Subject: 100 W servo motor with holding brake

We build small linear and rotary axes for a large maker of packaging machines. We need an AC servo motor with a holding brake and an encoder, since many of our axes stand upright and must not drop when power fails. We expect to take 50,000 a year. Our customer reopens prices every year, so this is a mid-priced product and each new variant must earn its cost.

The motor gives 100 W: 0.32 N·m at 3,000 rpm, 0.95 N·m peak, 6,000 rpm at most. Our drive runs on 200 to 230 V AC and gives 1 A continuous and 3 A peak. The brake has 24 V DC, must hold 0.32 N·m unpowered, and may let the shaft rock by 2° in all. Position must be absolute within a turn, to 17 bits.

It bolts to an aluminium plate of 250 x 250 x 6 mm, in air of up to 40 °C, and must hold its rating there. The flange is 40 mm square, with a 30 h7 pilot 2.5 mm high and two M4 socket-head screws on a 46 mm circle, put in from the motor's side. The shaft is 8 h6, 25 mm long, with a 3 mm key and an M3 end thread. It carries 68 N radially, 20 mm from the flange, and 58 N axially.

Behind the flange we have 125 mm of length. The body stays within the flange's square, except on the cable side, where 37 mm from the shaft's axis is free. Mass is at most 0.75 kg without cables.

There is washdown, and gearbox oil at the shaft: IP65, except at the cables' far ends. One power and one encoder cable leave the same side, heading toward the flange. A tug on either must not reach its connections.

You make small motors. Your final line has hand tools and 2 kN hand presses, and nobody there solders or splices.

**Design reasoning**

**What a 40 mm square leaves for the motor**

0.32 N·m at 3,000 rpm is 0.32 x 314 = 100 W, so torque sizes the motor. The flange square and the two M4 heads limit its diameter. A 7 mm head on the 46 mm circle needs a relief in the body's corner, and the relief's root comes to 19.35 mm from the axis. A stator of 36 mm leaves 1.35 mm of wall there and 1.9 mm at the flat sides. A stator of 38 mm would leave 0.35 mm, which can't be cast or sealed. So it is 36 mm.

The rotor is 21.0 mm over its wrap, in a 21.6 mm bore, a gap of 0.3 mm. With a stack of 30.1 mm, rated torque asks for a shear of 0.32 / (2π x 0.0105² x 0.0301) = 15 kPa in the gap. Neodymium magnets give that. Ferrite has about a third of the flux, so the stack would grow to some 90 mm and the motor to over 170 mm, against 125 allowed.

I choose 12 slots and 10 poles, with one coil on each tooth, which keeps the end turns short. Cogging repeats every 360 / 60 = 6°, so the magnets lie in two rows turned by 3° to cancel most of it. At 6,000 rpm a 1.2 g magnet pulls outward with 0.0012 x 0.0093 x 628² = 4.4 N. Epoxy holds that easily, and glass tape keeps a loose magnet out of the gap.

Each coil has 70 turns of 0.26 mm wire. I estimate 0.34 N·m/A warm, so the rating takes 0.32 / 0.34 = 0.94 A and the peak 2.8 A. That is only 6 to 7% under the drive's 1 and 3 A, before friction, so it isn't shown yet. If tests find too little torque, the stack must grow, for which 13 mm of length are free. Back EMF is about 22 V per 1,000 rpm, or 132 V at top speed, below the 200 V supply.

**One housing, with no joint at the flange**

A tube between two end plates is the usual alternative. Its front joint needs another spigot, another O-ring and more screws, and its error goes straight into the 0.3 mm gap. I use one A380 die casting for flange, bearing seat and stator seat. At 50,000 a year the die is justified, and the bores are turned.

The stator is 0.04 mm larger than its seat. Cold, that strains the wall by 0.04 / 36, or 79 MPa on average; I estimate 100 MPa at the reliefs against a yield of 160. Pressing it in cold would take about 8.3 MPa x 3,400 mm² x 0.15 = 4 kN, twice what the hand presses give. Heated to 120 °C, the housing opens by 22e-6 x 36 x 100 = 0.08 mm, and the stator slides in with 0.04 mm of play. A 2 mm dowel through the top wall clocks it and keys it when the motor runs hot. Its hole can triple the average stress at its edge, to 237 MPa, past the yield. So the seat must be turned clear of the stack round that hole, and the hot casting's creep worked out.

Two bearings carry the shaft's loads to the housing. The 6900 front bearing and the 696 rear bearing are 78.2 mm apart. With 68 N acting 25.8 mm ahead of the front bearing's middle, the front one carries 68 x 104 / 78.2 = 90 N and the rear one 22 N. The front bearing has a shoulder and a retaining ring on each of its rings, so it takes the 58 N both ways, against a static rating of about 1.27 kN. The rear one floats against a wave washer. Notches aside, the C45 shaft is most stressed where the 8 mm end begins to widen: 68 x 17.5 / 50.3 = 24 MPa in bending.

**A brake that needs power to let go**

The brake sits behind the motor, where it can fill the bore. Six springs press an armature against a friction disc, which bears on a fixed plate. Each spring gives 2.7 N/mm x 3.5 mm, so together they give about 56 N. Two faces at 12 mm mean radius with a friction of 0.4 slip at 2 x 0.4 x 56 x 0.012 = 0.54 N·m, 1.7 times the need.

A disc fixed to the shaft and rubbing on one face would save the fixed plate. It would slip at 0.27 N·m, too little, and doubling the springs to 112 N would leave the magnet almost nothing in hand: I estimate its pull at 120 N, hot, at 21.6 V and across a gap of 0.13 mm. So the disc slides on a square hub and uses both faces.

The air gap is only 0.1 mm. Three spacers of 4.8 mm set it, less 2.5 for the disc and 2.2 for the armature, so spacers, disc and armature are finished to 0.01 mm. The armature's notches slide on the spacers, which take its torque.

Held, the shaft rocks by the play on the way to the frame. The hub's square has 0.08 mm, or 0.95° in all, and the notches have 0.12 mm, or 0.43°.

**An encoder next to brake dust**

An optical disc would give the resolution, but it wants clean air and close alignment, and the brake next door sheds dust. A magnet on the shaft's tail, facing a 21-bit sensor chip, tolerates both. It does see stray fields, so a steel cup surrounds it. The board stands on its own carrier on the rear plate, so the zero is stored before the cap goes on.

**Water, oil and tugs**

A 9 x 19 x 4 lip seal sits in the pilot with its lip toward the gearbox oil. At 6,000 rpm it rubs at π x 0.009 x 100 = 2.8 m/s. It is drawn in NBR, which lasts to about 100 °C; the housing may reach 98 °C and the lip runs hotter, so it must become FKM. O-rings of 1 mm cord seal both spigots of the rear plate in 0.8 mm of room, a squeeze of 20%. The openings in the top wall lie under moulded PA6-GF30 covers, whose gaskets are squeezed from 1.5 to 1.15 mm. The covers' screws go into blind holes outside the gaskets.

On each cable a brass ferrule is crimped to a hexagon, and a moulded fork holds it in the outlet against pull, push and twist. Inside, every lead has a loop of slack and ends in a plug or a lug, so the final line neither solders nor splices. The earth lead has the most slack and would go taut last.

**Closing it up, and opening it again**

The front bearing is 22 mm across and the stator's bore 21.6, so the bearing goes in first and the warm housing then takes the stator. The shop that solders the stators does both. The brake is released on the bench and slid over its hub, and the rear bearing and rear plate follow. Rotor, brake and plate enter the housing as one. Encoder, cap, cables, seal and key come last.

A power cable is changed by lifting two covers, and an encoder cable by taking off the cap and its outlet. A worn brake means drawing the rotor, which I accept for the short body.

Sheets and flat brake parts are stamped: 86 laminations in each stack make 4.3 million of each kind a year. Covers are moulded. The castings are turned and milled at their seats and joints.

**Check against the brief**

- Flange, pilot, screws, shaft, key and end thread: met, as given; the shaft widens to 9 mm only inside the pilot.
- 0.32 and 0.95 N·m on the drive's current: not shown, the margin being smaller than the estimate's doubt. 3,000 and 6,000 rpm: met by calculation. Both are to be tested.
- Brake: 0.54 N·m calculated against 0.32; to be tested. Rocking: 1.4° of 2 by calculation, with no play at the hub's key; to be tested.
- Position: met in resolution, by the chip's 21 bits against 17; accuracy is to be tested.
- Shaft loads: met by calculation in the shaft, at 24 MPa of bending, or 96 MPa if a notch makes it fourfold, against some 250 MPa for C45 in fatigue; the bearings' life is to be tested.
- Length: met, 111.7 mm. Cable side: met by the covers, 33.3 mm from the axis, but missed by the encoder cable, which has to bend up and aside past the middle cover and reaches 35.5 + 3.1 = 38.6 mm against 37. The encoder outlet must let its cable out aslant, past the middle cover's side, with the cable's middle below 37 - 3.1 = 33.9 mm; the bend has to be tried. The body is 39.8 mm square. Both cables leave on that side, toward the flange: met.
- Mass: met by estimate, 0.66 kg.
- Rating on the plate at 40 °C: to be tested. Copper loses about 3 x 7.3 x 1.3 x 1² = 28 W and the brake coil 7 W; with iron and friction I estimate 41 W, a housing at 85 to 98 °C and a winding at 96 to 111 °C. That housing burns a hand, so the motor carries a hot-surface warning on its side, and the machine's guard must keep hands off it and leave it air of no more than 40 °C. The buyer has yet to agree to that guard.
- IP65, with the shaft's seal in FKM, and the tug on the cables: to be tested.
- Final line: no soldering or splicing: met. The stator's fit needs an oven at 120 °C, which the line doesn't have, so the shop that solders the stators does it, and the front bearing before it. On the line the shaft, the rear bearing, a dowel, the seal and the key are still pressed; their forces are to be tested against 2 kN.
- Price: not costed; it must be before the dies are ordered. No variant is proposed.

The weak spots are my own trades. The winding has no temperature sensor, so a smaller plate or hotter air can overheat it unnoticed: the drive's overload trip sees only current. So the encoder board has one, to stop the drive through the encoder's own leads. Whether the drive heeds it, and how much hotter the winding runs than the board, must still be checked; until then the winding counts as unprotected. The housing's wall at the reliefs is well loaded before the motor does any work. The brake's pull falls as the disc wears, to an estimated 70 N at a gap of 0.2 mm, and that gap is its wear limit.

**A cable, a seal, a seat, a sensor and a guard, not yet settled**

The model that follows doesn't have the slanting encoder outlet yet, nor the FKM seal or the cleared stator seat. All three hold up its release, the outlet because the encoder cable has no room on the axis. So do the buyer's missing consent to the guard and the two open questions about the temperature sensor, because people can be hurt.

design.py (build123d, millimetres) builds the pieces and their assembly, and ends with product, the parts list, where each made piece names the folder of its shop programs. Its other words: bodies: what moves as one, the first standing still; joins: how the copies of a body hold; joints: a tree, each at 0 in the pose drawn; after: joints that move first; stops: copies that meet at the end of a range; springs: their two ends; cables: drawn only; order: each copy with the way it comes from, and how far; show: about six seconds of the product at work; stands: false if it is held, hung or bolted down; mounted: what a wall, door or bench holds; part_of: the larger machine; in_place: wound, tied or threaded where it sits; carries: the load of its use; yearly: how many are made in a year; spec: the ratings, loads, sizes and flows of such a product; drives: what moves each axis; tools: tool points with their payload. Part 1 of 2:

FILE: design.py
"""100 W AC servo motor, 40 mm flange, with holding brake and magnetic encoder.

Pieces on the shaft's axis are drawn with Z pointing rearward, Y up and X across.
A station is a distance behind the flange face. Covers are drawn on their seat, with X rearward and Z up.
"""

from math import copysign, cos, pi, radians, sin, tan

from build123d import *


# Flange, to the 40 mm servo frame: pilot 30 h7, two holes for M4 on a 46 circle
FLANGE, EAR, CORNER_R = 40, 5, 2.5
PILOT_D, PILOT_H = 30, 2.5
MOUNT_PCD, MOUNT_D, MOUNT_ANGLE = 46, 4.5, 45  # holes in the two ears
LEAD_IN = 0.3

# Housing. A relief is (width at the side faces, width at its root, root radius, edge radius).
BODY, HOUSING_END = 39.8, 86.5
RELIEF = (7.7, 7, 3.8, 0.6)
AXIS_Z, TOP = FLANGE / 2, BODY / 2
SEAL_D, SEAL_W, SEAL_END, LIP_D = 19, 4, 1.5, 17.6  # oil seal seat
FRONT_BEARING, FRONT_AT = (10, 22, 6, 13.8), 2.8  # 6900, clearance C3 as both rings are pressed: bore, outside, width, inner ring
SHIELD_RELIEF_D, BOSS_D, BOSS_END, POCKET_D = 20.2, 26, 10.7, 33.4  # bearing boss and the pocket round it
BORE_GROOVE_D, BORE_GROOVE_W = 23, 1.3  # for a DIN 472 ring 22 x 1
CHAMBER_D, STATOR_D, PASSAGE_D, PLATE_BORE = 35.2, 36, 36.1, 36.5  # the bore's steps
PHASE_WINDOW, BRAKE_WINDOW, WINDOW_R = (53.75, 10.6, 3.4), (71.5, 6.2, 4), 1.3  # for the plugs: station, width, length; corner radius
EARTH_AT = (48, -6.3)  # station and offset of the earth screw
STATOR_PIN_AT, STATOR_PIN_L, STATOR_PIN_IN = 44.8, 4, 0.7  # a dowel through the top wall keys the stator
COVER_THREAD, COVER_DRILL = 2.6, 3.2  # blind M2 holes for the covers
PLATE_SCREW, DOWEL_AT = (13.5, -15.9), (17.2, -16.6)  # in the solid corners
CORNER_POCKET = ((15.4, -15.4), 6.2, 4.8, 24)  # cored into the two solid corners: place, mouth, floor, depth
PLATE_THREAD, PLATE_DRILL, DOWEL_D, DOWEL_L, DOWEL_IN = 5.5, 7.5, 2, 6, 3.5

# Rear plate
PLATE_END, SPIGOT_AT, SPIGOT_END = 90, 82, 93.2
SPIGOT_PLAY, GROOVE_W, GROOVE_DEEP, CORD = 0.04, 1.3, 0.8, 1  # O-ring spigots
FRONT_GROOVE_AT, REAR_GROOVE_AT = 84, 90.9
REAR_BEARING, REAR_AT, WAVE_GAP, WAVE_FREE = (6, 15, 5, 8.9), 81.5, 0.8, 1.4  # 696 and its wave washer
REAR_BOSS_D, SPIGOT_BORE, WEB_AT, TAIL_HOLE = 19, 31.6, 87.5, 9
BRAKE_MOUNT, RIB_W, HEAD_SINK = (0, 11.5), 6.8, (4.8, 2.8)  # two screws draw the brake against a rib
BRAKE_PILOT, BRAKE_DOWEL, DOWEL_BOSS = (18, 0.9), (8.1, 8.1), 4.4  # a pilot centres the brake and a dowel clocks it
RECESS_D, REGISTER_D, REGISTER_DEEP = 30, 14.4, 1  # encoder seat

# Encoder cap
CAP_END, CAP_FRONT, CAP_REAR, CAP_EDGE_R = 111.5, 39.6, 39, 2
CAP_RELIEF = (6.7, 6, 3.2, 0.9)
CAP_SCREW, CAP_NOTCH_W, CAP_NOTCH_DEEP, CAP_NOTCH_R, HEAD_KNURLS = (16.5, -11.8), 5.4, 2.5, 0.5, 24
CAP_BORE, CAP_BORE_DEEP, CAP_ROOM, CAP_WALL = 34.2, 3.6, (33.4, 32.2), 1.8
HEAD_POCKET = (5, 3.8, 17)  # over the rear plate's screws: mouth, floor, depth
PEDESTAL, PEDESTAL_R = 21.6, 2
ENCODER_WINDOW, ENCODER_WINDOW_R = (105.3, 10.2, 6), 1.8  # passes the board's plug: station, width, length; corner radius
OUTLET_THREAD, OUTLET_DRILL = 3, 3.8  # M2 holes in the pedestal

# Covers
COVER_W, SCREW_Y = 23, 8.7  # across the motor
COVER_H, BASE_H, SHOULDER_W, CROWN_W, LEDGE_R = 12.4, 4.4, 19.2, 11.6, 0.3
COVER_WALL, RIM, GASKET_T, GASKET_ROOM, SCREW_SEAT, PAD_R = 1.6, 0.8, 1.5, 1.15, 3, 1.9
GUARD, GUARD_DEEP, LUG_ROOM = 0.85, 5.6, 5.3  # the encoder gasket's collar, and the power gasket's opening for the earth lug
POWER_AT, POWER_L, POWER_SCREWS, POWER_RECESS = 36.8, 20.5, (3, 17.2), 4.3
MIDDLE_AT, MIDDLE_L, MIDDLE_SCREWS, MIDDLE_RECESS = 57.9, 22.4, (5.9, 15.9), 4.2
MIDDLE_CHAMFER, MIDDLE_FLAT, MIDDLE_STEP, MIDDLE_LOW, MIDDLE_SCALLOP = 2.7, 4.2, 1.4, 9.3, 5.4
OUTLET_AT, OUTLET_SCREW, OUTLET_SCREW_Y = 90.4, 8.6, 8.2
OUTLET_LIP, OUTLET_BASE, OUTLET_H = 1.2, 5.2, 11.7
OUTLET_PLAN = [(0, 11.5, 1), (11, 11.5, 1.5), (17.2, 8.7, 1), (21.3, 4, 1)]  # half outlines: x, y, corner radius
OUTLET_SEAT = [(0.1, 11, 0.8), (10.9, 11, 1), (16.9, 8.3, 1), (20.6, 3.8, 1)]
OUTLET_SHOULDER = [(0.9, 9.6, 1), (11.3, 9.6, 5), (16.8, 7.4, 5), (20.8, 3.2, 3)]
OUTLET_CROWN = [(2.3, 5.9, 1), (11, 5.9, 4), (15.6, 4.9, 4), (18.4, 2.4, 2)]
OUTLET_ROOM = [(3, 8.6, 1), (10.8, 8.6, 3), (16, 6.5, 3), (19, 2.9, 2)]
OUTLET_CEILING = [(3.4, 5.1, 1), (10.6, 5.1, 3), (14.8, 4, 3), (17.2, 2, 2)]
POWER_CABLE, POWER_CABLE_Z, ENCODER_CABLE, ENCODER_CABLE_Z = 6.8, 6.1, 6.2, 6.4
COLLAR_T, COLLAR_W, COLLAR_H = 2, 11, 11.1
POWER_HOLE, ENCODER_HOLE, BUSH_HOLE, BUSH_BORE, SQUEEZE = 8.4, 7.6, 5.4, 3.2, 0.3  # grommet seats
LIP_END, FLANGE_AT, FLANGE_T = 3.4, 3.3, 1.6  # the power grommet's lip and the encoder grommet's flange

# Cable anchors: a ferrule is crimped to a hexagon on each jacket, and a fork in the outlet's slot stands astride the hexagon
FERRULE_D, FERRULE_AF, FERRULE_END, CRIMP_L, CRIMP_BITE = 8, 7, 1, 2.6, 0.4
LOCK_W, LOCK_L, LOCK_FOOT, LOCK_HEAD, LOCK_PLAY = 9.6, 2.5, 4.7, 2.7, 0.05  # foot and head: below and above the cable's axis
ANCHOR_AT, ANCHOR_W, ANCHOR_PLAY = 1.6, 12, 0.3  # the guides of the slot: their lower end, their width over both, and the play at its mouth

# Shaft and key, to DIN 6885: 3 x 3 in a keyway 1.8 deep
SHAFT_D, SHAFT_OUT, TIP_CHAMFER = 8, 25, 0.5
KEY_W, KEY_L, KEY_DEEP, KEY_SHORT = 3, 15.5, 1.8, 0.2
END_THREAD, END_DRILL = 6, 8  # M3 end hole
TRACK_D, TRACK_AT, JOURNAL_AT = 9, -1.6, 0.5  # the end is 8 h6; the seal's track and the k5 journal each step up from it
SHAFT_GROOVE_D, SHAFT_GROOVE_W, SHAFT_RING_T = 9.6, 1.1, 1  # for a DIN 471 ring 10 x 1
COLLAR_D, CORE_SEAT_D, NECK_D, WAIST_D, TAIL_D = 12.5, 9, 8.8, 7.8, 5
TAIL_AT, SHAFT_END, TAIL_FLAT, TAIL_FLAT_L, CENTRE_D = 91, 97, 0.4, 4.5, 2
HUB_KEY_W, HUB_KEY_L, HUB_KEY_DEEP, HUB_KEYWAY = 2, 6, 1.2, 1  # DIN 6885 2 x 2
TIGHT, SLIP, SHRINK_FIT = 0.02, 0.02, 0.04  # key and knurl; hub and holder; stator in the housing

# Stator, 12 slots and 10 poles
SLOTS, POLES, SHEET, SHEETS, STACK_AT = 12, 10, 0.35, 86, 15.7
STACK = SHEET * SHEETS
STATOR_BORE, TOOTH_W, TIP_R, SLOT_R, SLOT_OPENING, SLOT_FILLET = 21.6, 2.6, 11.65, 16, 1.5, 0.4
FIRST_TOOTH, PEG_R, PEG_D, PEGS, NOTCH_CLEAR = 90, 16.9, 1, 3, 0.1  # the keyway lies behind the first tooth
INSULATOR_D, INSULATOR_T, INSULATOR_H, CHEEK_H, SADDLE_R = 35, 2.4, 4.6, 3.7, 0.6
LINER_T, LINER_OVER, FLAP_END = 0.15, 2.3, 15.4  # 2.4 of creepage to the iron at the stack's ends, more round the flaps
COIL_GAP, WEDGE_END = 1.2, 16.1  # the lane of the winding needle, which a wedge then fills
PIN_R, PIN_D, PIN_SEAT, PIN_L, PIN_IN, PIN_NECK, WIRE_D = 16.75, 0.6, 0.7, 4.5, 2.4, 0.6, 0.26
STAR_D, STAR_BORE, STAR_T, PIN_HOLE, LEAD_HOLE = 35.4, 22.2, 1, 0.8, 0.9  # star board
BAND_L = 8.6  # insulation between the terminals and the housing

# Headers on star board and brake coil: width, thickness, height, and the distance of the foot from the axis
PHASE_SOCKET, PHASE_PITCH, PHASE_PADS_AT = (10.4, 3.5, 5.7, 11.2), 3, 13
BRAKE_SOCKET, BRAKE_PITCH = (5.96, 4, 4.3, 13.25), 2
SOCKET_WALL, SOCKET_DEEP, PLUG_KEY, PLUG_PROUD = 0.6, 3.2, (0.8, 0.3), 3.3  # the plugs stand proud of the housing
LEAD_PADS = {name: (k * PHASE_PITCH, PHASE_PADS_AT) for k, name in enumerate("WUV", -1)}

# Rotor: two rows of magnets, half a cogging period apart
CORE_D, MAGNET_T, MAGNET_EDGE, MAGNET_SPAN, MAGNET_L, STAGGER = 16.6, 2, 1.8, 35, 15, 3
WRAP_T, BALANCE_T, GLUE = 0.2, 2.5, 0.02
ROTOR_D = CORE_D + 2 * MAGNET_T

# Brake. Spacers, armature and disc are finished to 0.01 each, and set the air gap
BRAKE_AT, BRAKE_D, BRAKE_BORE, AIR_GAP, PILOT_DEEP = 66.5, 35.9, 9, 0.1, 1.1
POLE_D, COIL_ROOM_D, COIL_ROOM_DEEP, LEAD_SLOT, LEAD_SLOT_DEEP = 17, 27.2, 12, 6, 7
BRAKE_PCD, SPRINGS, SPACERS, FIRST_SPACER = 31.8, 6, 3, 30
SPRING_D, SPRING_WIRE, SPRING_POCKET_D, SPRING_POCKET = 2.8, 0.45, 3, 8.8
BRAKE_THREAD, BRAKE_DRILL, SPACER_D, SPACER_BORE, NOTCH_PLAY = 4.6, 6.5, 3.6, 2.2, 0.12
ARMATURE_D, ARMATURE_BORE, ARMATURE_T, BRAKE_PLATE_BORE, BRAKE_PLATE_T = 35.4, 9, 2.2, 17, 1.8
DISC_D, DISC_T, DISC_LAND_D, DISC_RELIEF, DISC_CORNER_R = 27, 2.5, 21, 0.2, 1
HUB_AF, HUB_D, HUB_L, HUB_PLAY, HUB_CLEAR, HUB_SCREW_AT, HUB_LEAD_IN = 12, 15.4, 7, 0.08, 0.3, 2.5, 0.5
BOBBIN_T, BOBBIN_L, BOBBIN_PLAY = 0.8, 11.6, 0.2

# Encoder
HOLDER_D, HOLDER_L, SENSE_MAGNET, SET_SCREW_AT = 11, 9, (6, 2.5), 3.9
SHIELD_D, SHIELD_T, SHIELD_H, SHIELD_R = 29.4, 0.61, 14, 1.5
CARRIER_D, CARRIER_WALL, CARRIER_BORE, CARRIER_BOSS, ENCODER_PCD = 24.6, 1.3, 12, 4.6, 20
BOARD_AT, BOARD_D, BOARD_T, BOARD_PEG, BOARD_PEGS = 102.8, 27.6, 1.2, 1.2, (50, 215)
SOCKET_Y, SOCKET, CORES, PLUG_BACK = 7.55, (7, 5.35, 3.2), 5, 2  # Molex Pico-Clasp, side entry
CHIP, HEAT_SENSOR, HEAT_SENSOR_Y = (5, 4.4, 1.1), (2.9, 1.3, 1.1), -7  # on the board's front; the chip faces the magnet

# Earth lug, and the Mini-Universal Mate-N-Lok plugs at the cables' ends
LUG_T, LUG_TURN, LUG_RISE, LUG_ROOT, LUG_BARREL, LOCK_T = 0.8, 100, 25, (3, 0, 1), 2.6, 0.6
PLUG_PITCH, PLUG_L, PLUG_NOSE = 4.14, 15, 9
POWER_PLUG_AT, ENCODER_PLUG_AT = (-78, 25.2, 0), (-28, 25.2, 0)

# Hot-surface warning, a triangle on the housing's side; it stays within the flange's square
LABEL_SIDE, LABEL_R, LABEL_T, LABEL_AT = 20, 1.5, 0.08, 45

# Stations that follow from the sizes
FRONT_END = FRONT_AT + FRONT_BEARING[2]
STACK_END = STACK_AT + STACK
STAR_AT = STACK_END + INSULATOR_H + PIN_NECK
ARMATURE_AT = BRAKE_AT - AIR_GAP - ARMATURE_T
DISC_AT = ARMATURE_AT - DISC_T
BRAKE_L = SPIGOT_AT - BRAKE_AT
HUB_AT = ARMATURE_AT - HUB_CLEAR - HUB_L
HUB_KEY_AT = HUB_AT + HUB_L / 2
REAR_END = REAR_AT + REAR_BEARING[2]
CAP_L = CAP_END - PLATE_END
PILOT_AT = SPIGOT_AT - BRAKE_PILOT[1]
KEY_TIP = STATOR_D / 2 - STATOR_PIN_IN
FERRULE_L = CRIMP_L + 2 * FERRULE_END
FERRULES = {"power": (LIP_END, POWER_CABLE_Z), "encoder": (FLANGE_AT + FLANGE_T, ENCODER_CABLE_Z)}
STAND = (Align.CENTER, Align.CENTER, Align.MIN)
HANG = (Align.CENTER, Align.CENTER, Align.MAX)


# Sketches

def polar(r, angle):
    return (r * cos(radians(angle)), r * sin(radians(angle)))


def spun(point, angle):
    c, s = polar(1, angle)
    return (point[0] * c - point[1] * s, point[0] * s + point[1] * c, *point[2:])


def diagonal(point):
    return [point, spun(point, 180)]


def mirrored(half):
    return [(x, -y, *r) for x, y, *r in half] + half[::-1]


def shape(corners, plane=Plane.XY):
    """A polygon of (x, y) or (x, y, corner radius)."""
    with BuildSketch(plane) as sketch:
        with BuildLine():
            spans = []
            for k, corner in enumerate(corners):
                at = Vector(*corner[:2])
                back, on = ((Vector(*corners[n % len(corners)][:2]) - at).normalized() for n in (k - 1, k + 1))
                r, half = (corner[2] if len(corner) > 2 else 0), radians(back.get_angle(on)) / 2
                spans.append((at + back * r / tan(half), at + on * r / tan(half)))
                if r:
                    ThreePointArc(spans[-1][0], at + (back + on).normalized() * (r / sin(half) - r), spans[-1][1])
            for before, after in zip(spans, spans[1:] + spans[:1]):
                Line(before[1], after[0])
        make_face()
    return sketch.sketch


def level(z):
    return Plane.XY.offset(z)


def section(points):
    """Half the section of a round piece, from (diameter, z) or (diameter, z, corner radius)."""
    return shape([(d / 2, *rest) for d, *rest in points], Plane.XZ)


def ring_section(bore, outside, length, inner=0, outer=0):
    """Half the section of a ring, with lead-in chamfers inside and outside."""
    points = [(bore + 2 * inner, 0), (outside - 2 * outer, 0), (outside, outer), (outside, length - outer),
              (outside - 2 * outer, length), (bore + 2 * inner, length), (bore, length - inner), (bore, inner)]
    return section(list(dict.fromkeys(points)))


def relief_corners(side, relief):
    mouth, root, root_r, edge_r = relief
    h = side / 2
    return [(h, h - mouth, edge_r), (h - root, h - root, root_r), (h - mouth, h, edge_r)]


def body_outline(side, relief, z):
    """The square section, with reliefs for the mounting screws on one diagonal."""
    half = [(side / 2, -side / 2, CORNER_R), *relief_corners(side, relief)]
    return shape(half + [spun(p, 180) for p in half], level(z))


def oblong(x0, x1, width, r=0.6, cut=0):
    """Corners of a cover's plan; cut chamfers its rear corners."""
    h = width / 2
    return mirrored([(x0, h, r), (x1 - cut, h, r), (x1, h - cut, r)] if cut else [(x0, h, r), (x1, h, r)])


def inset(corners, by):
    """The corners of a convex, anticlockwise plan, moved in."""
    moved = []
    for k, (x, y, r) in enumerate(corners):
        at = Vector(x, y)
        back, on = ((Vector(*corners[n % len(corners)][:2]) - at).normalized() for n in (k - 1, k + 1))
        at += (back + on).normalized() * by / sin(radians(back.get_angle(on)) / 2)
        moved.append((at.X, at.Y, max(r - by, 0.3)))
    return moved


def slot_corners(grow=0.0, reach=9.5):
    """One slot about +X, from inside the bore round to inside the bore."""
    pitch = 180 / SLOTS
    tip_end = TIP_R * tan(radians(pitch)) - SLOT_OPENING / 2 / cos(radians(pitch))
    flank = [spun(p, -pitch) for p in ((TIP_R - grow, tip_end + grow, 0.2), (TIP_R - grow, TOOTH_W / 2 - grow, SLOT_FILLET), (SLOT_R + grow, TOOTH_W / 2 - grow, SLOT_FILLET))]
    half = [(reach, -SLOT_OPENING / 2 + grow, 0), *flank]
    return half + [((SLOT_R + grow) / cos(radians(pitch)), 0, SLOT_FILLET)] + [(x, -y, r) for x, y, r in half[::-1]]


def tooth_angles():
    return [FIRST_TOOTH + k * 360 / SLOTS for k in range(SLOTS)]


def slot_angles():
    return [a + 180 / SLOTS for a in tooth_angles()]


def peg_places():
    return [polar(PEG_R, a) for a in tooth_angles()[2::SLOTS // PEGS]]


def pin_places():
    """A terminal behind every tooth but the first, whose coil ends on its neighbour's pin in the star point."""
    return [polar(PIN_R, a) for a in tooth_angles()[1:]]


def board_pegs():
    return [polar((CARRIER_D - CARRIER_WALL - 0.3) / 2, a) for a in BOARD_PEGS]


def spring_places():
    return [polar(BRAKE_PCD / 2, k * 360 / SPRINGS) for k in range(SPRINGS)]


def spacer_angles():
    return [FIRST_SPACER + k * 360 / SPACERS for k in range(SPACERS)]


def cover_screws(stations, y=SCREW_Y):
    return [(x, side * y) for x in stations for side in (-1, 1)]


def top_screws():
    """Station and offset of the eight cover screws in the housing."""
    return cover_screws([POWER_AT + x for x in POWER_SCREWS] + [MIDDLE_AT + x for x in MIDDLE_SCREWS])


def from_above(height):
    """A plane over the axis on which x is the station and y the offset."""
    return Plane((0, height, 0), x_dir=(0, 0, 1), z_dir=(0, 1, 0))


# Castings

def housing_skin(stock=0.0):
    with BuildPart() as skin:
        with BuildSketch(level(-stock)):
            RectangleRounded(FLANGE, FLANGE, CORNER_R)
        extrude(amount=EAR + stock)
        extrude(body_outline(BODY, RELIEF, EAR), amount=HOUSING_END - EAR + stock, dir=(0, 0, 1))
    return skin.part


def housing_bore():
    """The turned bore from the front to the rear, as (diameter, station)."""
    seat, c = FRONT_BEARING[1], LEAD_IN
    return [(SEAL_D + 2 * c, -PILOT_H), (SEAL_D, -PILOT_H + 0.5), (SEAL_D, SEAL_END), (LIP_D, SEAL_END), (LIP_D, FRONT_AT - c),
            (SHIELD_RELIEF_D, FRONT_AT - c), (SHIELD_RELIEF_D, FRONT_AT), (seat, FRONT_AT), (seat, FRONT_END - 0.3),
            (BORE_GROOVE_D, FRONT_END - 0.3), (BORE_GROOVE_D, FRONT_END - 0.3 + BORE_GROOVE_W), (seat, FRONT_END - 0.3 + BORE_GROOVE_W),
            (seat, BOSS_END - c), (seat + 2 * c, BOSS_END), (CHAMBER_D, BOSS_END), (CHAMBER_D, STACK_AT), (STATOR_D, STACK_AT),
            (STATOR_D, STACK_END + 1), (PASSAGE_D, STACK_END + 2), (PASSAGE_D, SPIGOT_AT - 1), (PLATE_BORE, SPIGOT_AT - 0.5),
            (PLATE_BORE, HOUSING_END - 0.8), (PLATE_BORE + 2 * c, HOUSING_END)]


def housing_pocket():
    """The cored ring round the bearing boss."""
    return [(BOSS_D, BOSS_END + 1), (BOSS_D + 1, FRONT_AT, 1), (POCKET_D - 1, FRONT_AT, 1), (POCKET_D, BOSS_END + 1)]


def corner_pockets(past=0.0):
    place, mouth, floor, depth = CORNER_POCKET
    with BuildPart() as pockets:
        with Locations(level(-past)), Locations(*diagonal(place)):
            Cone(mouth / 2, floor / 2, depth + past, align=STAND)
        fillet(pockets.edges().group_by(Axis.Z)[-1], 1)
    return pockets.part


def make_housing():
    with BuildPart() as housing:
        add(housing_skin())
        revolve(section([(0, -PILOT_H), (PILOT_D - 2 * LEAD_IN, -PILOT_H), (PILOT_D, LEAD_IN - PILOT_H), (PILOT_D, 0), (0, 0)]), Axis.Z)
        revolve(section([(0, -PILOT_H), *housing_bore(), (0, HOUSING_END)]), Axis.Z, mode=Mode.SUBTRACT)
        revolve(section(housing_pocket()), Axis.Z, mode=Mode.SUBTRACT)
        add(corner_pockets(), mode=Mode.SUBTRACT)
        with PolarLocations(MOUNT_PCD / 2, 2, MOUNT_ANGLE):
            Cylinder(MOUNT_D / 2, EAR, align=STAND, mode=Mode.SUBTRACT)
        with Locations(level(HOUSING_END)):
            with Locations(*diagonal(PLATE_SCREW)):
                Cylinder(2.5 / 2, PLATE_THREAD, align=HANG, mode=Mode.SUBTRACT)
                Cylinder(2.05 / 2, PLATE_DRILL, align=HANG, mode=Mode.SUBTRACT)
            with Locations(DOWEL_AT):
                Cylinder(DOWEL_D / 2, DOWEL_IN + 1, align=HANG, mode=Mode.SUBTRACT)
        with BuildSketch(from_above(TOP)):
            for at, width, length in (PHASE_WINDOW, BRAKE_WINDOW):
                with Locations((at, 0)):
                    RectangleRounded(length, width, WINDOW_R)
            with Locations(EARTH_AT):
                Circle(2.5 / 2)
            with Locations((STATOR_PIN_AT, 0)):
                Circle(DOWEL_D / 2)
        extrude(amount=-6, mode=Mode.SUBTRACT)
        with Locations(from_above(TOP)), Locations(*top_screws()):
            Cylinder(2 / 2, COVER_THREAD, align=HANG, mode=Mode.SUBTRACT)
            Cylinder(1.6 / 2, COVER_DRILL, align=HANG, mode=Mode.SUBTRACT)
    return housing.part


def spigot(bore, root, end, groove_at):
    """Outline of an O-ring spigot from its root to its end, as (diameter, station)."""
    d, way = bore - SPIGOT_PLAY, 1 if end > root else -1
    near, far = (groove_at, groove_at + GROOVE_W)[::way]
    floor = bore - 2 * GROOVE_DEEP
    return [(d, root), (d, near), (floor, near), (floor, far), (d, far), (d, end - way * LEAD_IN), (d - 2 * LEAD_IN, end)]


def plate_band():
    """The visible band, which blends the housing's reliefs into the cap's."""
    with BuildPart() as band:
        loft([body_outline(BODY, RELIEF, HOUSING_END), body_outline(CAP_FRONT, CAP_RELIEF, PLATE_END)], ruled=True)
    return band.part


def plate_pocket():
    """The cored ring round the rear bearing's boss, with two pads for the encoder's screws, a rib for the brake's and a boss for its dowel."""
    with BuildPart() as pocket:
        revolve(section([(REAR_BOSS_D - 0.2, REAR_AT - 1), (REAR_BOSS_D + 0.7, WEB_AT, 1), (SPIGOT_BORE - 0.7, WEB_AT, 1), (SPIGOT_BORE + 0.2, REAR_AT - 1)]), Axis.Z)
        with Locations(level(WEB_AT - 3)), PolarLocations(ENCODER_PCD / 2 + 0.8, 2):
            Cone(2.6, 2.9, 4, align=STAND, mode=Mode.SUBTRACT)
        with Locations(level(REAR_AT - 1)), Locations(BRAKE_DOWEL):
            Cone(DOWEL_BOSS / 2, DOWEL_BOSS / 2 + 0.3, WEB_AT - REAR_AT + 1, align=STAND, mode=Mode.SUBTRACT)
        with BuildSketch(level(WEB_AT)):
            Rectangle(RIB_W, BODY)
        extrude(amount=REAR_AT - 1 - WEB_AT, taper=2, mode=Mode.SUBTRACT)
    return pocket.part


def brake_pilot():
    """Outline of the pilot from its end to its root."""
    d = BRAKE_PILOT[0] - SPIGOT_PLAY
    return [(d - 2 * LEAD_IN, PILOT_AT), (d, PILOT_AT + LEAD_IN), (d, SPIGOT_AT)]


def make_rear_plate():
    seat, floor = REAR_BEARING[1], REAR_END + WAVE_GAP
    with BuildPart() as plate:
        add(plate_band())
        revolve(section([(0, SPIGOT_AT), *spigot(PLATE_BORE, HOUSING_END, SPIGOT_AT, FRONT_GROOVE_AT)[::-1], (0, HOUSING_END)]), Axis.Z)
        revolve(section([(RECESS_D, PLATE_END), *spigot(CAP_BORE, PLATE_END, SPIGOT_END, REAR_GROOVE_AT), (RECESS_D, SPIGOT_END)]), Axis.Z)
        add(plate_pocket(), mode=Mode.SUBTRACT)
        revolve(section([(0, PILOT_AT), *brake_pilot(), (0, SPIGOT_AT)]), Axis.Z)
        revolve(section([(0, PILOT_AT), (seat + 2 * LEAD_IN, PILOT_AT), (seat, PILOT_AT + LEAD_IN), (seat, floor), (TAIL_HOLE, floor),
                         (TAIL_HOLE, PLATE_END - REGISTER_DEEP), (REGISTER_D, PLATE_END - REGISTER_DEEP), (REGISTER_D, PLATE_END), (0, PLATE_END)]), Axis.Z, mode=Mode.SUBTRACT)
        with BuildSketch(level(PLATE_END)):
            with Locations(*diagonal(PLATE_SCREW), *diagonal(BRAKE_MOUNT)):
                Circle(2.7 / 2)
            with Locations(*diagonal(CAP_SCREW)):
                Circle(2.5 / 2)
            with Locations(DOWEL_AT):
                Circle(2.1 / 2)
            with Locations(BRAKE_DOWEL):
                Circle(DOWEL_D / 2)
            with PolarLocations(ENCODER_PCD / 2, 2):
                Circle(2 / 2)
        extrude(amount=SPIGOT_AT - PLATE_END, mode=Mode.SUBTRACT)
        with Locations(level(PLATE_END)), Locations(*diagonal(BRAKE_MOUNT)):
            Cylinder(HEAD_SINK[0] / 2, HEAD_SINK[1], align=HANG, mode=Mode.SUBTRACT)
    return plate.part


def cap_skin(stock=0.0):
    """The cap's outside, from its joint face at z = 0, with the pedestal of the encoder outlet."""
    shrink = (CAP_FRONT - CAP_REAR) / 2
    with BuildPart() as skin:
        for z, side, r in ((-stock, CAP_FRONT, CORNER_R), (CAP_L, CAP_REAR, CORNER_R - shrink)):
            with BuildSketch(level(z)):
                RectangleRounded(side, side, r)
        loft(ruled=True)
        fillet(skin.edges().group_by(Axis.Z)[-1], CAP_EDGE_R)
        for angle in (0, 180):
            cuts = []
            for z, side, more in ((-stock, CAP_FRONT, 0), (CAP_L, CAP_REAR, shrink)):
                a, root, b = (Vector(*p[:2]) for p in relief_corners(side, CAP_RELIEF))
                a, b = a + (a - root) / 2, b + (b - root) / 2
                corners = [(a.X, a.Y), (a.X, b.Y), (b.X, b.Y), (root.X, root.Y, CAP_RELIEF[2] + more)]
                cuts.append(shape([spun(p, angle) for p in corners], level(z)))
            loft(cuts, ruled=True, mode=Mode.SUBTRACT)
            fillet([e for e in skin.edges(Select.NEW) if e.center().Z > 0.1 and creased(skin.part, e)], CAP_RELIEF[3])
        for place in diagonal(CAP_SCREW):
            way = 1 if place[0] > 0 else -1
            with BuildSketch(level(CAP_L - CAP_NOTCH_DEEP)), Locations((place[0] + 3 * way, place[1])):
                SlotCenterToCenter(6, CAP_NOTCH_W)
            extrude(amount=CAP_NOTCH_DEEP + 1, taper=-4, mode=Mode.SUBTRACT)
            fillet([e for e in skin.edges(Select.NEW) if creased(skin.part, e)], CAP_NOTCH_R)
        seat = Plane((0, PEDESTAL + stock, OUTLET_AT - PLATE_END), x_dir=(0, 0, 1), z_dir=(0, 1, 0))
        front = (PLATE_END - OUTLET_AT, OUTLET_SEAT[0][1] + 0.2, PEDESTAL_R)
        extrude(shape(mirrored([front, *OUTLET_SEAT[1:]]), seat), amount=3.2 + stock, dir=(0, -1, 0))
    return skin.part


def creased(part, edge):
    """Whether the two faces of an edge meet at an angle."""
    middle = edge.position_at(0.5)
    faces = [f for f in part.faces() if any(edge.is_same(e) for e in f.edges())]
    return len(faces) == 2 and faces[0].normal_at(middle).get_angle(faces[1].normal_at(middle)) > 10


def cap_room(past=0.0):
    """What the die's core leaves: the encoder's room, and a pocket over each screw of the rear plate."""
    mouth, floor, depth = HEAD_POCKET
    with BuildPart() as room:
        revolve(section([(0, -past), (CAP_ROOM[0], -past), (CAP_ROOM[1], CAP_L - CAP_WALL, 1.5), (0, CAP_L - CAP_WALL)]), Axis.Z)
        with Locations(level(-past)), Locations(*diagonal(PLATE_SCREW)):
            Cone(mouth / 2, floor / 2, depth + past, align=STAND)
        fillet(room.edges().filter_by_position(Axis.Z, depth - 0.01, depth + 0.01).filter_by(GeomType.CIRCLE), 0.8)
    return room.part


def make_encoder_cap():
    at, width, length = ENCODER_WINDOW
    with BuildPart() as cap:
        add(cap_skin())
        add(cap_room(), mode=Mode.SUBTRACT)
        revolve(section([(0, 0), (CAP_BORE + 2 * LEAD_IN, 0), (CAP_BORE, 0.7), (CAP_BORE, CAP_BORE_DEEP), (0, CAP_BORE_DEEP)]), Axis.Z, mode=Mode.SUBTRACT)
        with Locations(*diagonal(CAP_SCREW)):
            Cylinder(2.7 / 2, CAP_L, align=STAND, mode=Mode.SUBTRACT)
        with BuildSketch(from_above(PEDESTAL)), Locations((at - PLATE_END, 0)):
            RectangleRounded(length, width, ENCODER_WINDOW_R)
        extrude(amount=-7, mode=Mode.SUBTRACT)
        with Locations(from_above(PEDESTAL)), Locations(*cover_screws([OUTLET_AT + OUTLET_SCREW - PLATE_END], OUTLET_SCREW_Y)):
            Cylinder(2 / 2, OUTLET_THREAD, align=HANG, mode=Mode.SUBTRACT)
            Cylinder(1.6 / 2, OUTLET_DRILL, align=HANG, mode=Mode.SUBTRACT)
    return cap.part


# Covers, gaskets and grommets

def cable_plane(x, z):
    """A plane across a cover at x, centred on a cable at height z, looking rearward."""
    return Plane((x, 0, z), x_dir=(0, 1, 0), z_dir=(1, 0, 0))


def recess_section(d, seat, scallop=None, ledge=BASE_H):
    """A screw's hole and the recess for its head, which opens the cover's sloping side."""
    upper = [(d + 0.05, ledge), (scallop - 0.8, ledge), (scallop, ledge + 0.8), (scallop + 0.3, 14)] if scallop else [(d + 0.25, 14)]
    return [(0, 0), (2.2, 0), (2.3, seat), (d, seat), *upper, (0, 14)]


def screw_recesses(places, points):
    with BuildPart() as one:
        revolve(section(points), Axis.Z)
    with BuildPart() as recesses:
        with Locations(*places):
            add(one.part)
    return recesses.part


def cover_plan(kind):
    """Outline on the seat, outline of the room, screw places and boss diameter."""
    if kind == "power":
        return oblong(0, POWER_L, COVER_W), oblong(1.8, POWER_L - 1.8, COVER_W - 5, 1), cover_screws(POWER_SCREWS), 6.8
    if kind == "middle":
        return oblong(0, MIDDLE_L, COVER_W, cut=MIDDLE_CHAMFER), oblong(1.8, MIDDLE_L - 3, COVER_W - 5.6, 1), cover_screws(MIDDLE_SCREWS), 7.8
    return mirrored(OUTLET_SEAT), mirrored(OUTLET_ROOM), cover_screws([OUTLET_SCREW], OUTLET_SCREW_Y), 6.8


def roof_cut(drop=0.0):
    """What the middle cover's sloping roof takes away."""
    fall = (COVER_H - MIDDLE_LOW) / (MIDDLE_L - MIDDLE_STEP - MIDDLE_FLAT)
    with BuildPart() as cut:
        extrude(shape([(MIDDLE_FLAT - 5, COVER_H + 5 * fall - drop), (MIDDLE_FLAT + 25, COVER_H - 25 * fall - drop), (MIDDLE_FLAT + 25, 20), (MIDDLE_FLAT - 5, 20)], Plane.XZ), amount=COVER_W, both=True)
    return cut.part


def screw_pads(kind, grow=0.0):
    """Feet that carry a cover's screws down to the metal, outside the gasket. One near an end fills its corner."""
    seat, _, screws, _ = cover_plan(kind)
    r, length, past = PAD_R + grow, max(x for x, *_ in seat), 5
    with BuildSketch() as pads:
        for x, y in screws:
            front, rear = x - r - past * (x < 4), x + r + past * (length - x < 4)
            with Locations(((front + rear) / 2, y + copysign(past / 2, y))):
                RectangleRounded(rear - front, 2 * r + past, r - 0.1)
    return pads.sketch


def lock_guides(kind):
    """Two posts that hang from an outlet's roof, one on each side of the ferrule."""
    middle = (FERRULES[kind][0] + FERRULE_L / 2, 0)
    with BuildPart() as guides:
        with BuildSketch(level(ANCHOR_AT)), Locations((middle[0] + 0.1, 0)):
            Rectangle(FERRULE_L, ANCHOR_W)
        extrude(amount=COVER_H, taper=-0.6)
        with BuildSketch(level(ANCHOR_AT)), Locations(middle):
            Rectangle(2 * FERRULE_L, FERRULE_D + ANCHOR_PLAY)
        extrude(amount=COVER_H, taper=0.6, mode=Mode.SUBTRACT)
    return guides.part


def lock_slot(kind, ceiling):
    """The slot in the guides, into which the cable lock slides from below; the gasket shuts it."""
    with BuildPart() as slot:
        with BuildSketch(), Locations((FERRULES[kind][0] + FERRULE_L / 2, 0)):
            Rectangle(LOCK_L + ANCHOR_PLAY, LOCK_W + ANCHOR_PLAY)
        extrude(amount=ceiling, taper=0.6)
    return slot.part


def cover_room(kind):
    """The room under a cover, with the gasket's recess."""
    seat, room, screws, boss = cover_plan(kind)
    if kind == "encoder":
        rows = [(room, 0), (inset(room, 0.08), OUTLET_BASE - 1), (mirrored(OUTLET_CEILING), OUTLET_H - 1.2)]
    else:
        front, rear = room[0][0], room[1][0]
        rows = [(room, 0), (inset(room, 0.06), BASE_H - 1.2), (oblong(front + 0.15, rear - 0.15, CROWN_W - 1.8, 1), COVER_H - 1.5)]
    with BuildPart() as hollow:
        loft([shape(corners, level(z)) for corners, z in rows], ruled=True)
        with Locations(*screws):
            Cone(boss / 2, boss / 2 + 0.2, COVER_H, align=STAND, mode=Mode.SUBTRACT)
        if kind == "middle":
            add(roof_cut(COVER_WALL), mode=Mode.SUBTRACT)
        else:
            add(lock_guides(kind), mode=Mode.SUBTRACT)
            add(lock_slot(kind, rows[-1][1]))
        loft([shape(inset(seat, RIM)), shape(inset(seat, RIM + 0.02), level(GASKET_ROOM))], ruled=True)
        extrude(screw_pads(kind), amount=GASKET_ROOM, dir=(0, 0, 1), mode=Mode.SUBTRACT)
    return hollow.part


def cover_base(plan, low, high, draft):
    with BuildPart() as base:
        loft([shape(plan, level(low)), shape(inset(plan, draft), level(high))], ruled=True)
        fillet([e for e in base.edges().group_by(Axis.Z)[-1]], LEDGE_R)
    return base.part


def cover_skin(kind):
    seat = cover_plan(kind)[0]
    with BuildPart() as skin:
        if kind == "encoder":
            plan = mirrored(OUTLET_PLAN)
            loft([shape(mirrored(OUTLET_SHOULDER), level(OUTLET_BASE)), shape(mirrored(OUTLET_CROWN), level(OUTLET_H))], ruled=True)
            fillet(skin.edges().group_by(Axis.Z)[-1], 0.9)
            add(cover_base(plan, OUTLET_LIP, OUTLET_BASE, 0.12))
            loft([shape(seat), shape(inset(seat, -0.03), level(OUTLET_LIP))], ruled=True)
        else:
            end = POWER_L if kind == "power" else MIDDLE_L - MIDDLE_STEP
            shoulder, crown = oblong(0.1, end - 0.1, SHOULDER_W, 0.7), oblong(0.2, end - 0.2, CROWN_W, 0.7)
            loft([shape(shoulder, level(BASE_H - 2 * LEDGE_R)), shape(shoulder, level(BASE_H)), shape(crown, level(COVER_H))], ruled=True)
            if kind == "middle":
                add(roof_cut(), mode=Mode.SUBTRACT)
            fillet([e for e in skin.edges() if e.bounding_box().min.Z > MIDDLE_LOW - 0.5 and (abs(e.center().Y) > 1 or not 1 < e.center().X < end - 1)], 0.45)
            add(cover_base(seat, 0, BASE_H, 0.08))
    return skin.part


def cover_holes(kind):
    """Seats of the grommets in the end walls, each with the way that its core draws."""
    seats = {"power": [(0, 1, POWER_HOLE, POWER_CABLE_Z), (POWER_L, -1, BUSH_HOLE, POWER_CABLE_Z)],
             "middle": [(0, 1, BUSH_HOLE, POWER_CABLE_Z)], "encoder": [(0, 1, ENCODER_HOLE, ENCODER_CABLE_Z)]}[kind]
    holes = []
    for x, way, d, z in seats:
        with BuildPart() as hole:
            with Locations(Plane((x - way, 0, z), z_dir=(way, 0, 0))):
                Cone(d / 2 + 0.03, d / 2 - 0.03, 5 if kind == "encoder" else 4, align=STAND)
        holes.append((hole.part, -way))
    return holes


def cover_recesses(kind):
    points = {"power": recess_section(POWER_RECESS, SCREW_SEAT), "middle": recess_section(MIDDLE_RECESS, SCREW_SEAT, MIDDLE_SCALLOP),
              "encoder": recess_section(POWER_RECESS, SCREW_SEAT)}[kind]
    return screw_recesses(cover_plan(kind)[2], points)


def cover(kind):
    with BuildPart() as moulding:
        add(cover_skin(kind))
        add(cover_room(kind), mode=Mode.SUBTRACT)
        add(cover_recesses(kind), mode=Mode.SUBTRACT)
        for hole, _ in cover_holes(kind):
            add(hole, mode=Mode.SUBTRACT)
    return moulding.part


def make_power_outlet():
    return cover("power")


def make_middle_cover():
    return cover("middle")


def make_encoder_outlet():
    return cover("encoder")


def gasket(kind):
    """Drawn at its free thickness; the cover squeezes it by 23%. The encoder's has a collar that keeps the leads off the window's edge."""
    seat = cover_plan(kind)[0]
    start, (at, width, length) = {"power": (POWER_AT, PHASE_WINDOW), "middle": (MIDDLE_AT, BRAKE_WINDOW), "encoder": (OUTLET_AT, ENCODER_WINDOW)}[kind]
    with BuildPart() as pad:
        with BuildSketch():
            add(shape(inset(seat, RIM + 0.08)))
            add(screw_pads(kind, 0.1), mode=Mode.SUBTRACT)
            if kind != "encoder":
                with Locations((at - start, 0)):
                    RectangleRounded(length, width, WINDOW_R, mode=Mode.SUBTRACT)
            if kind == "power":
                earth = Vector(EARTH_AT[0] - start, EARTH_AT[1])
                SlotCenterPoint(earth + Vector(*polar(LUG_ROOT[0] / 2, LUG_TURN)), earth, LUG_ROOM, mode=Mode.SUBTRACT)
                with Locations((STATOR_PIN_AT - start, 0)):
                    Circle(DOWEL_D / 2, mode=Mode.SUBTRACT)
        extrude(amount=GASKET_T, dir=(0, 0, 1))
        if kind == "encoder":
            with BuildSketch(), Locations((at - start, 0)):
                RectangleRounded(length, width, ENCODER_WINDOW_R)
            extrude(amount=-GUARD_DEEP, taper=0.6)
            with BuildSketch(level(GASKET_T)), Locations((at - start, 0)):
                RectangleRounded(length - 2 * GUARD, width - 2 * GUARD, ENCODER_WINDOW_R - GUARD)
            extrude(amount=-GASKET_T - GUARD_DEEP, taper=0.6, mode=Mode.SUBTRACT)
    return pad.part


def make_power_gasket():
    return gasket("power")


def make_middle_gasket():
    return gasket("middle")


def make_encoder_gasket():
    return gasket("encoder")


def make_power_grommet():
    """Its square flange is the collar before the outlet; a lip holds it behind the wall."""
    neck = POWER_HOLE + SQUEEZE
    with BuildPart() as grommet:
        with BuildSketch(), Locations((0, COLLAR_H / 2 - POWER_CABLE_Z)):
            RectangleRounded(COLLAR_W, COLLAR_H, 1)
        extrude(amount=-COLLAR_T)
        fillet(grommet.edges().group_by(Axis.Z)[0], LEDGE_R)
        revolve(section([(0, 0), (neck, 0), (neck, 2), (neck + 0.5, 2), (neck + 0.5, 2.4), (neck - 0.2, LIP_END), (0, LIP_END)]), Axis.Z)
        Hole((POWER_CABLE - SQUEEZE) / 2)
    return grommet.part


def make_encoder_grommet():
    """Its flange is shut in between the outlet's wall and the ferrule."""
    neck = ENCODER_HOLE + SQUEEZE
    with BuildPart() as grommet:
        with BuildSketch():
            RectangleRounded(neck + 0.8, neck, 3)
        extrude(amount=FLANGE_T)
        Cylinder(neck / 2, 1.5, align=HANG)
        Hole((ENCODER_CABLE - SQUEEZE) / 2)
    return grommet.part


def make_cable_lock():
    """A fork that fits the ferrule's hexagon. The ferrule's round ends bear on its faces, so it takes pull, push and twist."""
    gap = (FERRULE_AF + LOCK_PLAY) / 2
    half = [(0, -LOCK_FOOT), (LOCK_W / 2, -LOCK_FOOT, 0.3), (LOCK_W / 2, LOCK_HEAD - 0.8), (LOCK_W / 2 - LEAD_IN, LOCK_HEAD),
            (gap + LEAD_IN, LOCK_HEAD), (gap, LOCK_HEAD - 0.6), (gap, -gap * tan(radians(30))), (0, -gap / cos(radians(30)))]
    with BuildPart() as lock:
        extrude(shape(half[1:] + [(-x, *rest) for x, *rest in half[-2:0:-1]]), amount=LOCK_L, dir=(0, 0, 1))
    return lock.part


def make_lead_bush():
    """Carries the brake's leads from the power outlet to the middle cover, and fills the gap between them."""
    with BuildPart() as bush:
        with BuildSketch(), Locations((0, COLLAR_H / 2 - POWER_CABLE_Z)):
            RectangleRounded(COLLAR_W, COLLAR_H, 1)
        extrude(amount=0.4, both=True)
        Cylinder((BUSH_HOLE + SQUEEZE) / 2, 4.4)
        Hole(BUSH_BORE / 2)
    return bush.part


# Rotor

def shaft_front():
    """Outline from the tip to the collar, as (diameter, station)."""
    c, journal = LEAD_IN, FRONT_BEARING[0]
    return [(SHAFT_D - 2 * TIP_CHAMFER, -SHAFT_OUT), (SHAFT_D, TIP_CHAMFER - SHAFT_OUT), (SHAFT_D, -PILOT_H), (TRACK_D, TRACK_AT), (TRACK_D, JOURNAL_AT),
            (journal, JOURNAL_AT + (journal - TRACK_D) / 2), (journal, FRONT_END), (COLLAR_D - 2 * c, FRONT_END), (COLLAR_D, FRONT_END + c)]


def shaft_rear():
    """Outline from the tail to the collar."""
    c, journal, seat = LEAD_IN, REAR_BEARING[0], CORE_SEAT_D + TIGHT
    return [(TAIL_D - SLIP - 2 * c, SHAFT_END), (TAIL_D - SLIP, SHAFT_END - c), (TAIL_D - SLIP, TAIL_AT), (journal - 0.2, TAIL_AT), (journal - 0.2, REAR_END + 1),
            (journal, REAR_END + 0.5), (journal, REAR_AT), (WAIST_D, REAR_AT), (WAIST_D, HUB_AT + HUB_L + 1.5), (SHAFT_D - SLIP, HUB_AT + HUB_L + 1),
            (SHAFT_D - SLIP, HUB_AT), (NECK_D, HUB_AT), (NECK_D, STACK_END + BALANCE_T + 1), (seat, STACK_END + BALANCE_T + 0.5),
            (seat, STACK_AT - BALANCE_T), (COLLAR_D, STACK_AT - BALANCE_T)]


def make_shaft():
    with BuildPart() as shaft:
        revolve(section([(0, -SHAFT_OUT), *shaft_front(), *shaft_rear()[::-1], (CENTRE_D, SHAFT_END), (0, SHAFT_END - CENTRE_D * 0.866)]), Axis.Z)
        with Locations(level(FRONT_AT - SHAFT_GROOVE_W)):
            Cylinder(SHAFT_D, SHAFT_GROOVE_W, align=STAND, mode=Mode.SUBTRACT)
            Cylinder(SHAFT_GROOVE_D / 2, SHAFT_GROOVE_W, align=STAND)
        revolve(section([(0, -SHAFT_OUT), (3.6, -SHAFT_OUT), (3, 0.5 - SHAFT_OUT), (3, END_THREAD - SHAFT_OUT), (2.5, END_THREAD - SHAFT_OUT),
                         (2.5, END_DRILL - SHAFT_OUT), (0, END_DRILL + 0.75 - SHAFT_OUT)]), Axis.Z, mode=Mode.SUBTRACT)
        with BuildSketch(from_above(SHAFT_D / 2 - KEY_DEEP)), Locations((-SHAFT_OUT, 0)):
            SlotOverall(2 * (KEY_L + KEY_SHORT), KEY_W - TIGHT)
        extrude(amount=KEY_W, mode=Mode.SUBTRACT)
        with BuildSketch(from_above(SHAFT_D / 2 - HUB_KEY_DEEP)), Locations((HUB_KEY_AT, 0)):
            SlotOverall(HUB_KEY_L, HUB_KEY_W)
        extrude(amount=HUB_KEY_W, mode=Mode.SUBTRACT)
        with BuildSketch(from_above(TAIL_D / 2 - TAIL_FLAT)), Locations((SHAFT_END, 0)):
            Rectangle(2 * TAIL_FLAT_L, TAIL_D)
        extrude(amount=1, mode=Mode.SUBTRACT)
    return shaft.part


def make_rotor_lamination():
    with BuildPart() as lamination:
        with BuildSketch():
            Circle(CORE_D / 2)
            Circle(CORE_SEAT_D / 2, mode=Mode.SUBTRACT)
        extrude(amount=SHEET)
    return lamination.part


def make_balance_ring():
    with BuildPart() as ring:
        revolve(section([(CORE_SEAT_D, 0), (ROTOR_D, 0), (ROTOR_D, BALANCE_T), (CORE_SEAT_D + 2 * LEAD_IN, BALANCE_T), (CORE_SEAT_D, BALANCE_T - LEAD_IN)]), Axis.Z)
    return ring.part


def make_magnet():
    inner, half = CORE_D / 2 + GLUE, MAGNET_SPAN / 2
    with BuildPart() as magnet:
        with BuildSketch():
            with BuildLine():
                ThreePointArc(polar(inner, -half), (inner, 0), polar(inner, half))
                ThreePointArc(polar(inner + MAGNET_EDGE, -half), (ROTOR_D / 2 - GLUE, 0), polar(inner + MAGNET_EDGE, half))
                for angle in (-half, half):
                    Line(polar(inner, angle), polar(inner + MAGNET_EDGE, angle))
            make_face()
        extrude(amount=MAGNET_L, dir=(0, 0, 1))
    return magnet.part


def make_magnet_wrap():
    with BuildPart() as wrap:
        revolve(ring_section(ROTOR_D + GLUE, ROTOR_D + 2 * WRAP_T, STACK + 2 * BALANCE_T), Axis.Z)
    return wrap.part


# Stator

def keyway_corners():
    """The notch in the stack's back that runs along the housing's dowel."""
    half, floor = (DOWEL_D + NOTCH_CLEAR) / 2, KEY_TIP - NOTCH_CLEAR
    return [spun(p, FIRST_TOOTH) for p in mirrored([(floor, half, 0.2), (STATOR_D / 2 + 0.4, half, 0)])]

def make_stator_lamination():
    with BuildPart() as lamination:
        with BuildSketch():
            Circle((STATOR_D + SHRINK_FIT) / 2)
            Circle(STATOR_BORE / 2, mode=Mode.SUBTRACT)
            with PolarLocations(0, SLOTS, slot_angles()[0]):
                add(shape(slot_corners()), mode=Mode.SUBTRACT)
            with Locations(*peg_places()):
                Circle(PEG_D / 2, mode=Mode.SUBTRACT)
            add(shape(keyway_corners()), mode=Mode.SUBTRACT)
        extrude(amount=SHEET)
    return lamination.part


def make_end_insulator():
    """Covers the stack's end. On each tooth a rounded saddle lifts the coil over the liner's end; a wall and a cheek keep it in."""
    pitch, inside, floor = 180 / SLOTS, STATOR_BORE / 2 + 0.03, INSULATOR_T - SADDLE_R
    with BuildSketch() as rim:
        Circle(INSULATOR_D / 2)
        with PolarLocations(KEY_TIP - NOTCH_CLEAR, 1, FIRST_TOOTH):
            Rectangle(1, INSULATOR_D, align=(Align.MIN, Align.CENTER), mode=Mode.SUBTRACT)
    with BuildPart() as saddle:
        profile = [(-TOOTH_W / 2, 0), (TOOTH_W / 2, 0), (TOOTH_W / 2, INSULATOR_T, SADDLE_R), (-TOOTH_W / 2, INSULATOR_T, SADDLE_R)]
        extrude(shape(profile, Plane.YZ.offset(TIP_R)), amount=SLOT_R - TIP_R + 0.2, dir=(1, 0, 0))
    with BuildPart() as insulator:
        with BuildSketch():
            add(rim.sketch)
            RegularPolygon(inside, SLOTS, major_radius=False, rotation=slot_angles()[0], mode=Mode.SUBTRACT)
            with PolarLocations(0, SLOTS, slot_angles()[0]):
                add(shape(slot_corners()), mode=Mode.SUBTRACT)
        extrude(amount=floor)
        with BuildSketch(level(floor)):
            add(rim.sketch)
        extrude(amount=INSULATOR_H - floor, taper=0.6)
        corner = (SLOT_R + 0.02) / cos(radians(pitch))
        loft([shape([polar(corner + more, a) for a in slot_angles()], level(z)) for z, more in ((floor, 0), (INSULATOR_H, 0.04))], ruled=True, mode=Mode.SUBTRACT)
        with BuildSketch(level(floor)), PolarLocations((inside + TIP_R) / 2, SLOTS, FIRST_TOOTH):
            Rectangle(TIP_R - inside, 4)
        extrude(amount=CHEEK_H - floor)
        with PolarLocations(0, SLOTS, FIRST_TOOTH):
            add(saddle.part)
        with Locations(*peg_places()):
            Cylinder(PEG_D / 2 - 0.05, 1.4, align=HANG)
        with Locations(level(INSULATOR_H)), Locations(*pin_places()):
            Cylinder(PIN_SEAT / 2, PIN_IN, align=HANG, mode=Mode.SUBTRACT)
    return insulator.part


def lane_edge(u, lane):
    """How far from a tooth's centre line a lane of that width begins, at u from the axis."""
    return u * tan(pi / SLOTS) - lane / 2 / cos(pi / SLOTS)


def liner_corners(depth):
    """Corners of the slot liner's face that lies depth inside the slot's wall."""
    pitch, lane = 180 / SLOTS, COIL_GAP - 2 * (LINER_T - depth)
    r, lip = SLOT_FILLET + 0.02 - depth, TIP_R + depth
    walls = [(lip, lane_edge(lip, lane), LINER_T - depth), (lip, TOOTH_W / 2 + depth, r), (SLOT_R - depth, TOOTH_W / 2 + depth, r)]
    half = [(FLAP_END, -lane / 2, 0), *[spun(p, -pitch) for p in walls]]
    return half + [((SLOT_R - depth) / cos(radians(pitch)), 0, r)] + [(x, -y, k) for x, y, k in half[::-1]]


def make_slot_liner():
    """Its two flaps line the slot's mouth while the needle winds, and are then folded in over the coils."""
    with BuildPart() as liner:
        extrude(shape(liner_corners(0) + liner_corners(LINER_T)[::-1]), amount=STACK + 2 * LINER_OVER, dir=(0, 0, 1))
    return liner.part


def make_slot_wedge():
    """Shuts the slot, holds the flaps and parts the two coils. Its head hooks behind the flaps."""
    web, head, mouth = COIL_GAP / 2 - LINER_T, COIL_GAP / 2, TIP_R / cos(pi / SLOTS)
    with BuildPart() as wedge:
        extrude(shape(mirrored([(mouth, web), (FLAP_END, web), (FLAP_END, head), (WEDGE_END, head)])), amount=STACK + 2 * LINER_OVER, dir=(0, 0, 1))
    return wedge.part


def make_coil():
    """70 turns in ordered layers round one tooth, which lies along +X; z = 0 is the stack's middle. The wire fills 71% of its section."""
    window = (TOOTH_W + 2 * LINER_T, STACK + 2 * INSULATOR_T)
    with BuildPart() as coil:
        for u in (TIP_R + LINER_T + 0.02, SLOT_R - LINER_T - 0.02):
            build = lane_edge(u, COIL_GAP) - window[0] / 2
            with BuildSketch(Plane.YZ.offset(u)):
                RectangleRounded(window[0] + 2 * build, window[1] + 2 * build, build + 0.6)
        loft(ruled=True)
        for u, run in ((TIP_R + LINER_T, 1), (SLOT_R - LINER_T, -1)):
            flare = [(u - run, window[0] / 2 + 0.4), (u, window[0] / 2 + 0.4), (u + 0.3 * run, window[0] / 2)]
            extrude(shape(mirrored(flare)), amount=window[1] / 2, both=True, mode=Mode.SUBTRACT)
        Box(2 * SLOT_R, *window, mode=Mode.SUBTRACT)
    return coil.part


def make_star_board():
    with BuildPart() as board:
        with BuildSketch():
            Circle(STAR_D / 2)
            Circle(STAR_BORE / 2, mode=Mode.SUBTRACT)
            with Locations(*pin_places()):
                Circle(PIN_HOLE / 2, mode=Mode.SUBTRACT)
            with Locations(*LEAD_PADS.values()):
                Circle(LEAD_HOLE / 2, mode=Mode.SUBTRACT)
        extrude(amount=STAR_T)
    return board.part


def make_insulating_band():
    with BuildPart() as band:
        revolve(ring_section(STAR_D + 2 * GLUE, STAR_D + 2 * GLUE + 2 * LINER_T, BAND_L), Axis.Z)
        with Locations((0, 0, STAR_AT + STAR_T - STACK_END)):
            Box(PHASE_SOCKET[0], STAR_D, BAND_L, align=(Align.CENTER, Align.MIN, Align.MIN), mode=Mode.SUBTRACT)
    return band.part


def make_insulating_washer():
    """Lies between the winding's front end and the bearing's boss."""
    with BuildPart() as washer:
        revolve(ring_section(STATOR_BORE, 2 * (KEY_TIP - NOTCH_CLEAR), LINER_T), Axis.Z)
    return washer.part


# Brake

def make_brake_body():
    """The electromagnet's pot, from its pole face at z = 0. Its back sits on the rear plate's pilot."""
    d, c, seat = BRAKE_D, LEAD_IN, BRAKE_PILOT[0]
    with BuildPart() as body:
        revolve(section([(BRAKE_BORE, 0), (d - 2 * c, 0), (d, c), (d, BRAKE_L - c), (d - 2 * c, BRAKE_L), (seat + 0.2, BRAKE_L),
                         (seat, BRAKE_L - 0.1), (seat, BRAKE_L - PILOT_DEEP), (BRAKE_BORE, BRAKE_L - PILOT_DEEP)]), Axis.Z)
        with BuildSketch(), Locations((0, BRAKE_D / 2)):
            Rectangle(LEAD_SLOT, BRAKE_D - COIL_ROOM_D + 2)
        extrude(amount=LEAD_SLOT_DEEP, mode=Mode.SUBTRACT)
        with BuildSketch():
            Circle(COIL_ROOM_D / 2)
            Circle(POLE_D / 2, mode=Mode.SUBTRACT)
        extrude(amount=COIL_ROOM_DEEP, mode=Mode.SUBTRACT)
        with Locations(BRAKE_DOWEL):
            Cylinder(2.1 / 2, BRAKE_L, align=STAND, mode=Mode.SUBTRACT)
        with Locations(*spring_places()):
            Cylinder(SPRING_POCKET_D / 2, SPRING_POCKET, align=STAND, mode=Mode.SUBTRACT)
        with PolarLocations(BRAKE_PCD / 2, SPACERS, FIRST_SPACER):
            Cylinder(2 / 2, BRAKE_THREAD, align=STAND, mode=Mode.SUBTRACT)
            Cylinder(1.6 / 2, BRAKE_DRILL, align=STAND, mode=Mode.SUBTRACT)
        with Locations(*diagonal(BRAKE_MOUNT)):
            Cylinder(2.5 / 2, BRAKE_L, align=STAND, mode=Mode.SUBTRACT)
    return body.part


def make_bobbin():
    bore, rim = POLE_D + BOBBIN_PLAY, COIL_ROOM_D - 2 * BOBBIN_PLAY
    barrel, t = bore + 2 * BOBBIN_T + 0.2, BOBBIN_T
    with BuildPart() as bobbin:
        revolve(section([(bore + 0.2, 0), (rim, 0), (rim, t), (barrel, t + 0.1), (barrel, BOBBIN_L - t - 0.1), (rim, BOBBIN_L - t), (rim, BOBBIN_L), (bore, BOBBIN_L)]), Axis.Z)
    return bobbin.part


def make_brake_coil():
    with BuildPart() as coil:
        revolve(ring_section(POLE_D + BOBBIN_PLAY + 2 * BOBBIN_T + 0.2, COIL_ROOM_D - 0.8, BOBBIN_L - 2 * BOBBIN_T - 0.2), Axis.Z)
    return coil.part


def notched_disc(bore, notch, thickness):
    with BuildPart() as disc:
        with BuildSketch():
            Circle(ARMATURE_D / 2)
            Circle(bore / 2, mode=Mode.SUBTRACT)
            with PolarLocations(BRAKE_PCD / 2 + 3, SPACERS, FIRST_SPACER):
                SlotCenterToCenter(6, notch, mode=Mode.SUBTRACT)
        extrude(amount=thickness)
    return disc.part


def make_armature():
    """Its three notches slide on the spacers, which take its torque."""
    return notched_disc(ARMATURE_BORE, SPACER_D + NOTCH_PLAY, ARMATURE_T)


def make_brake_plate():
    return notched_disc(BRAKE_PLATE_BORE, 2.2, BRAKE_PLATE_T)


def make_spacer():
    with BuildPart() as spacer:
        revolve(ring_section(SPACER_BORE, SPACER_D, BRAKE_AT - DISC_AT), Axis.Z)
    return spacer.part


def make_brake_spring():
    with BuildPart() as spring:
        revolve(ring_section(SPRING_D - 2 * SPRING_WIRE, SPRING_D, SPRING_POCKET + AIR_GAP), Axis.Z)
    return spring.part
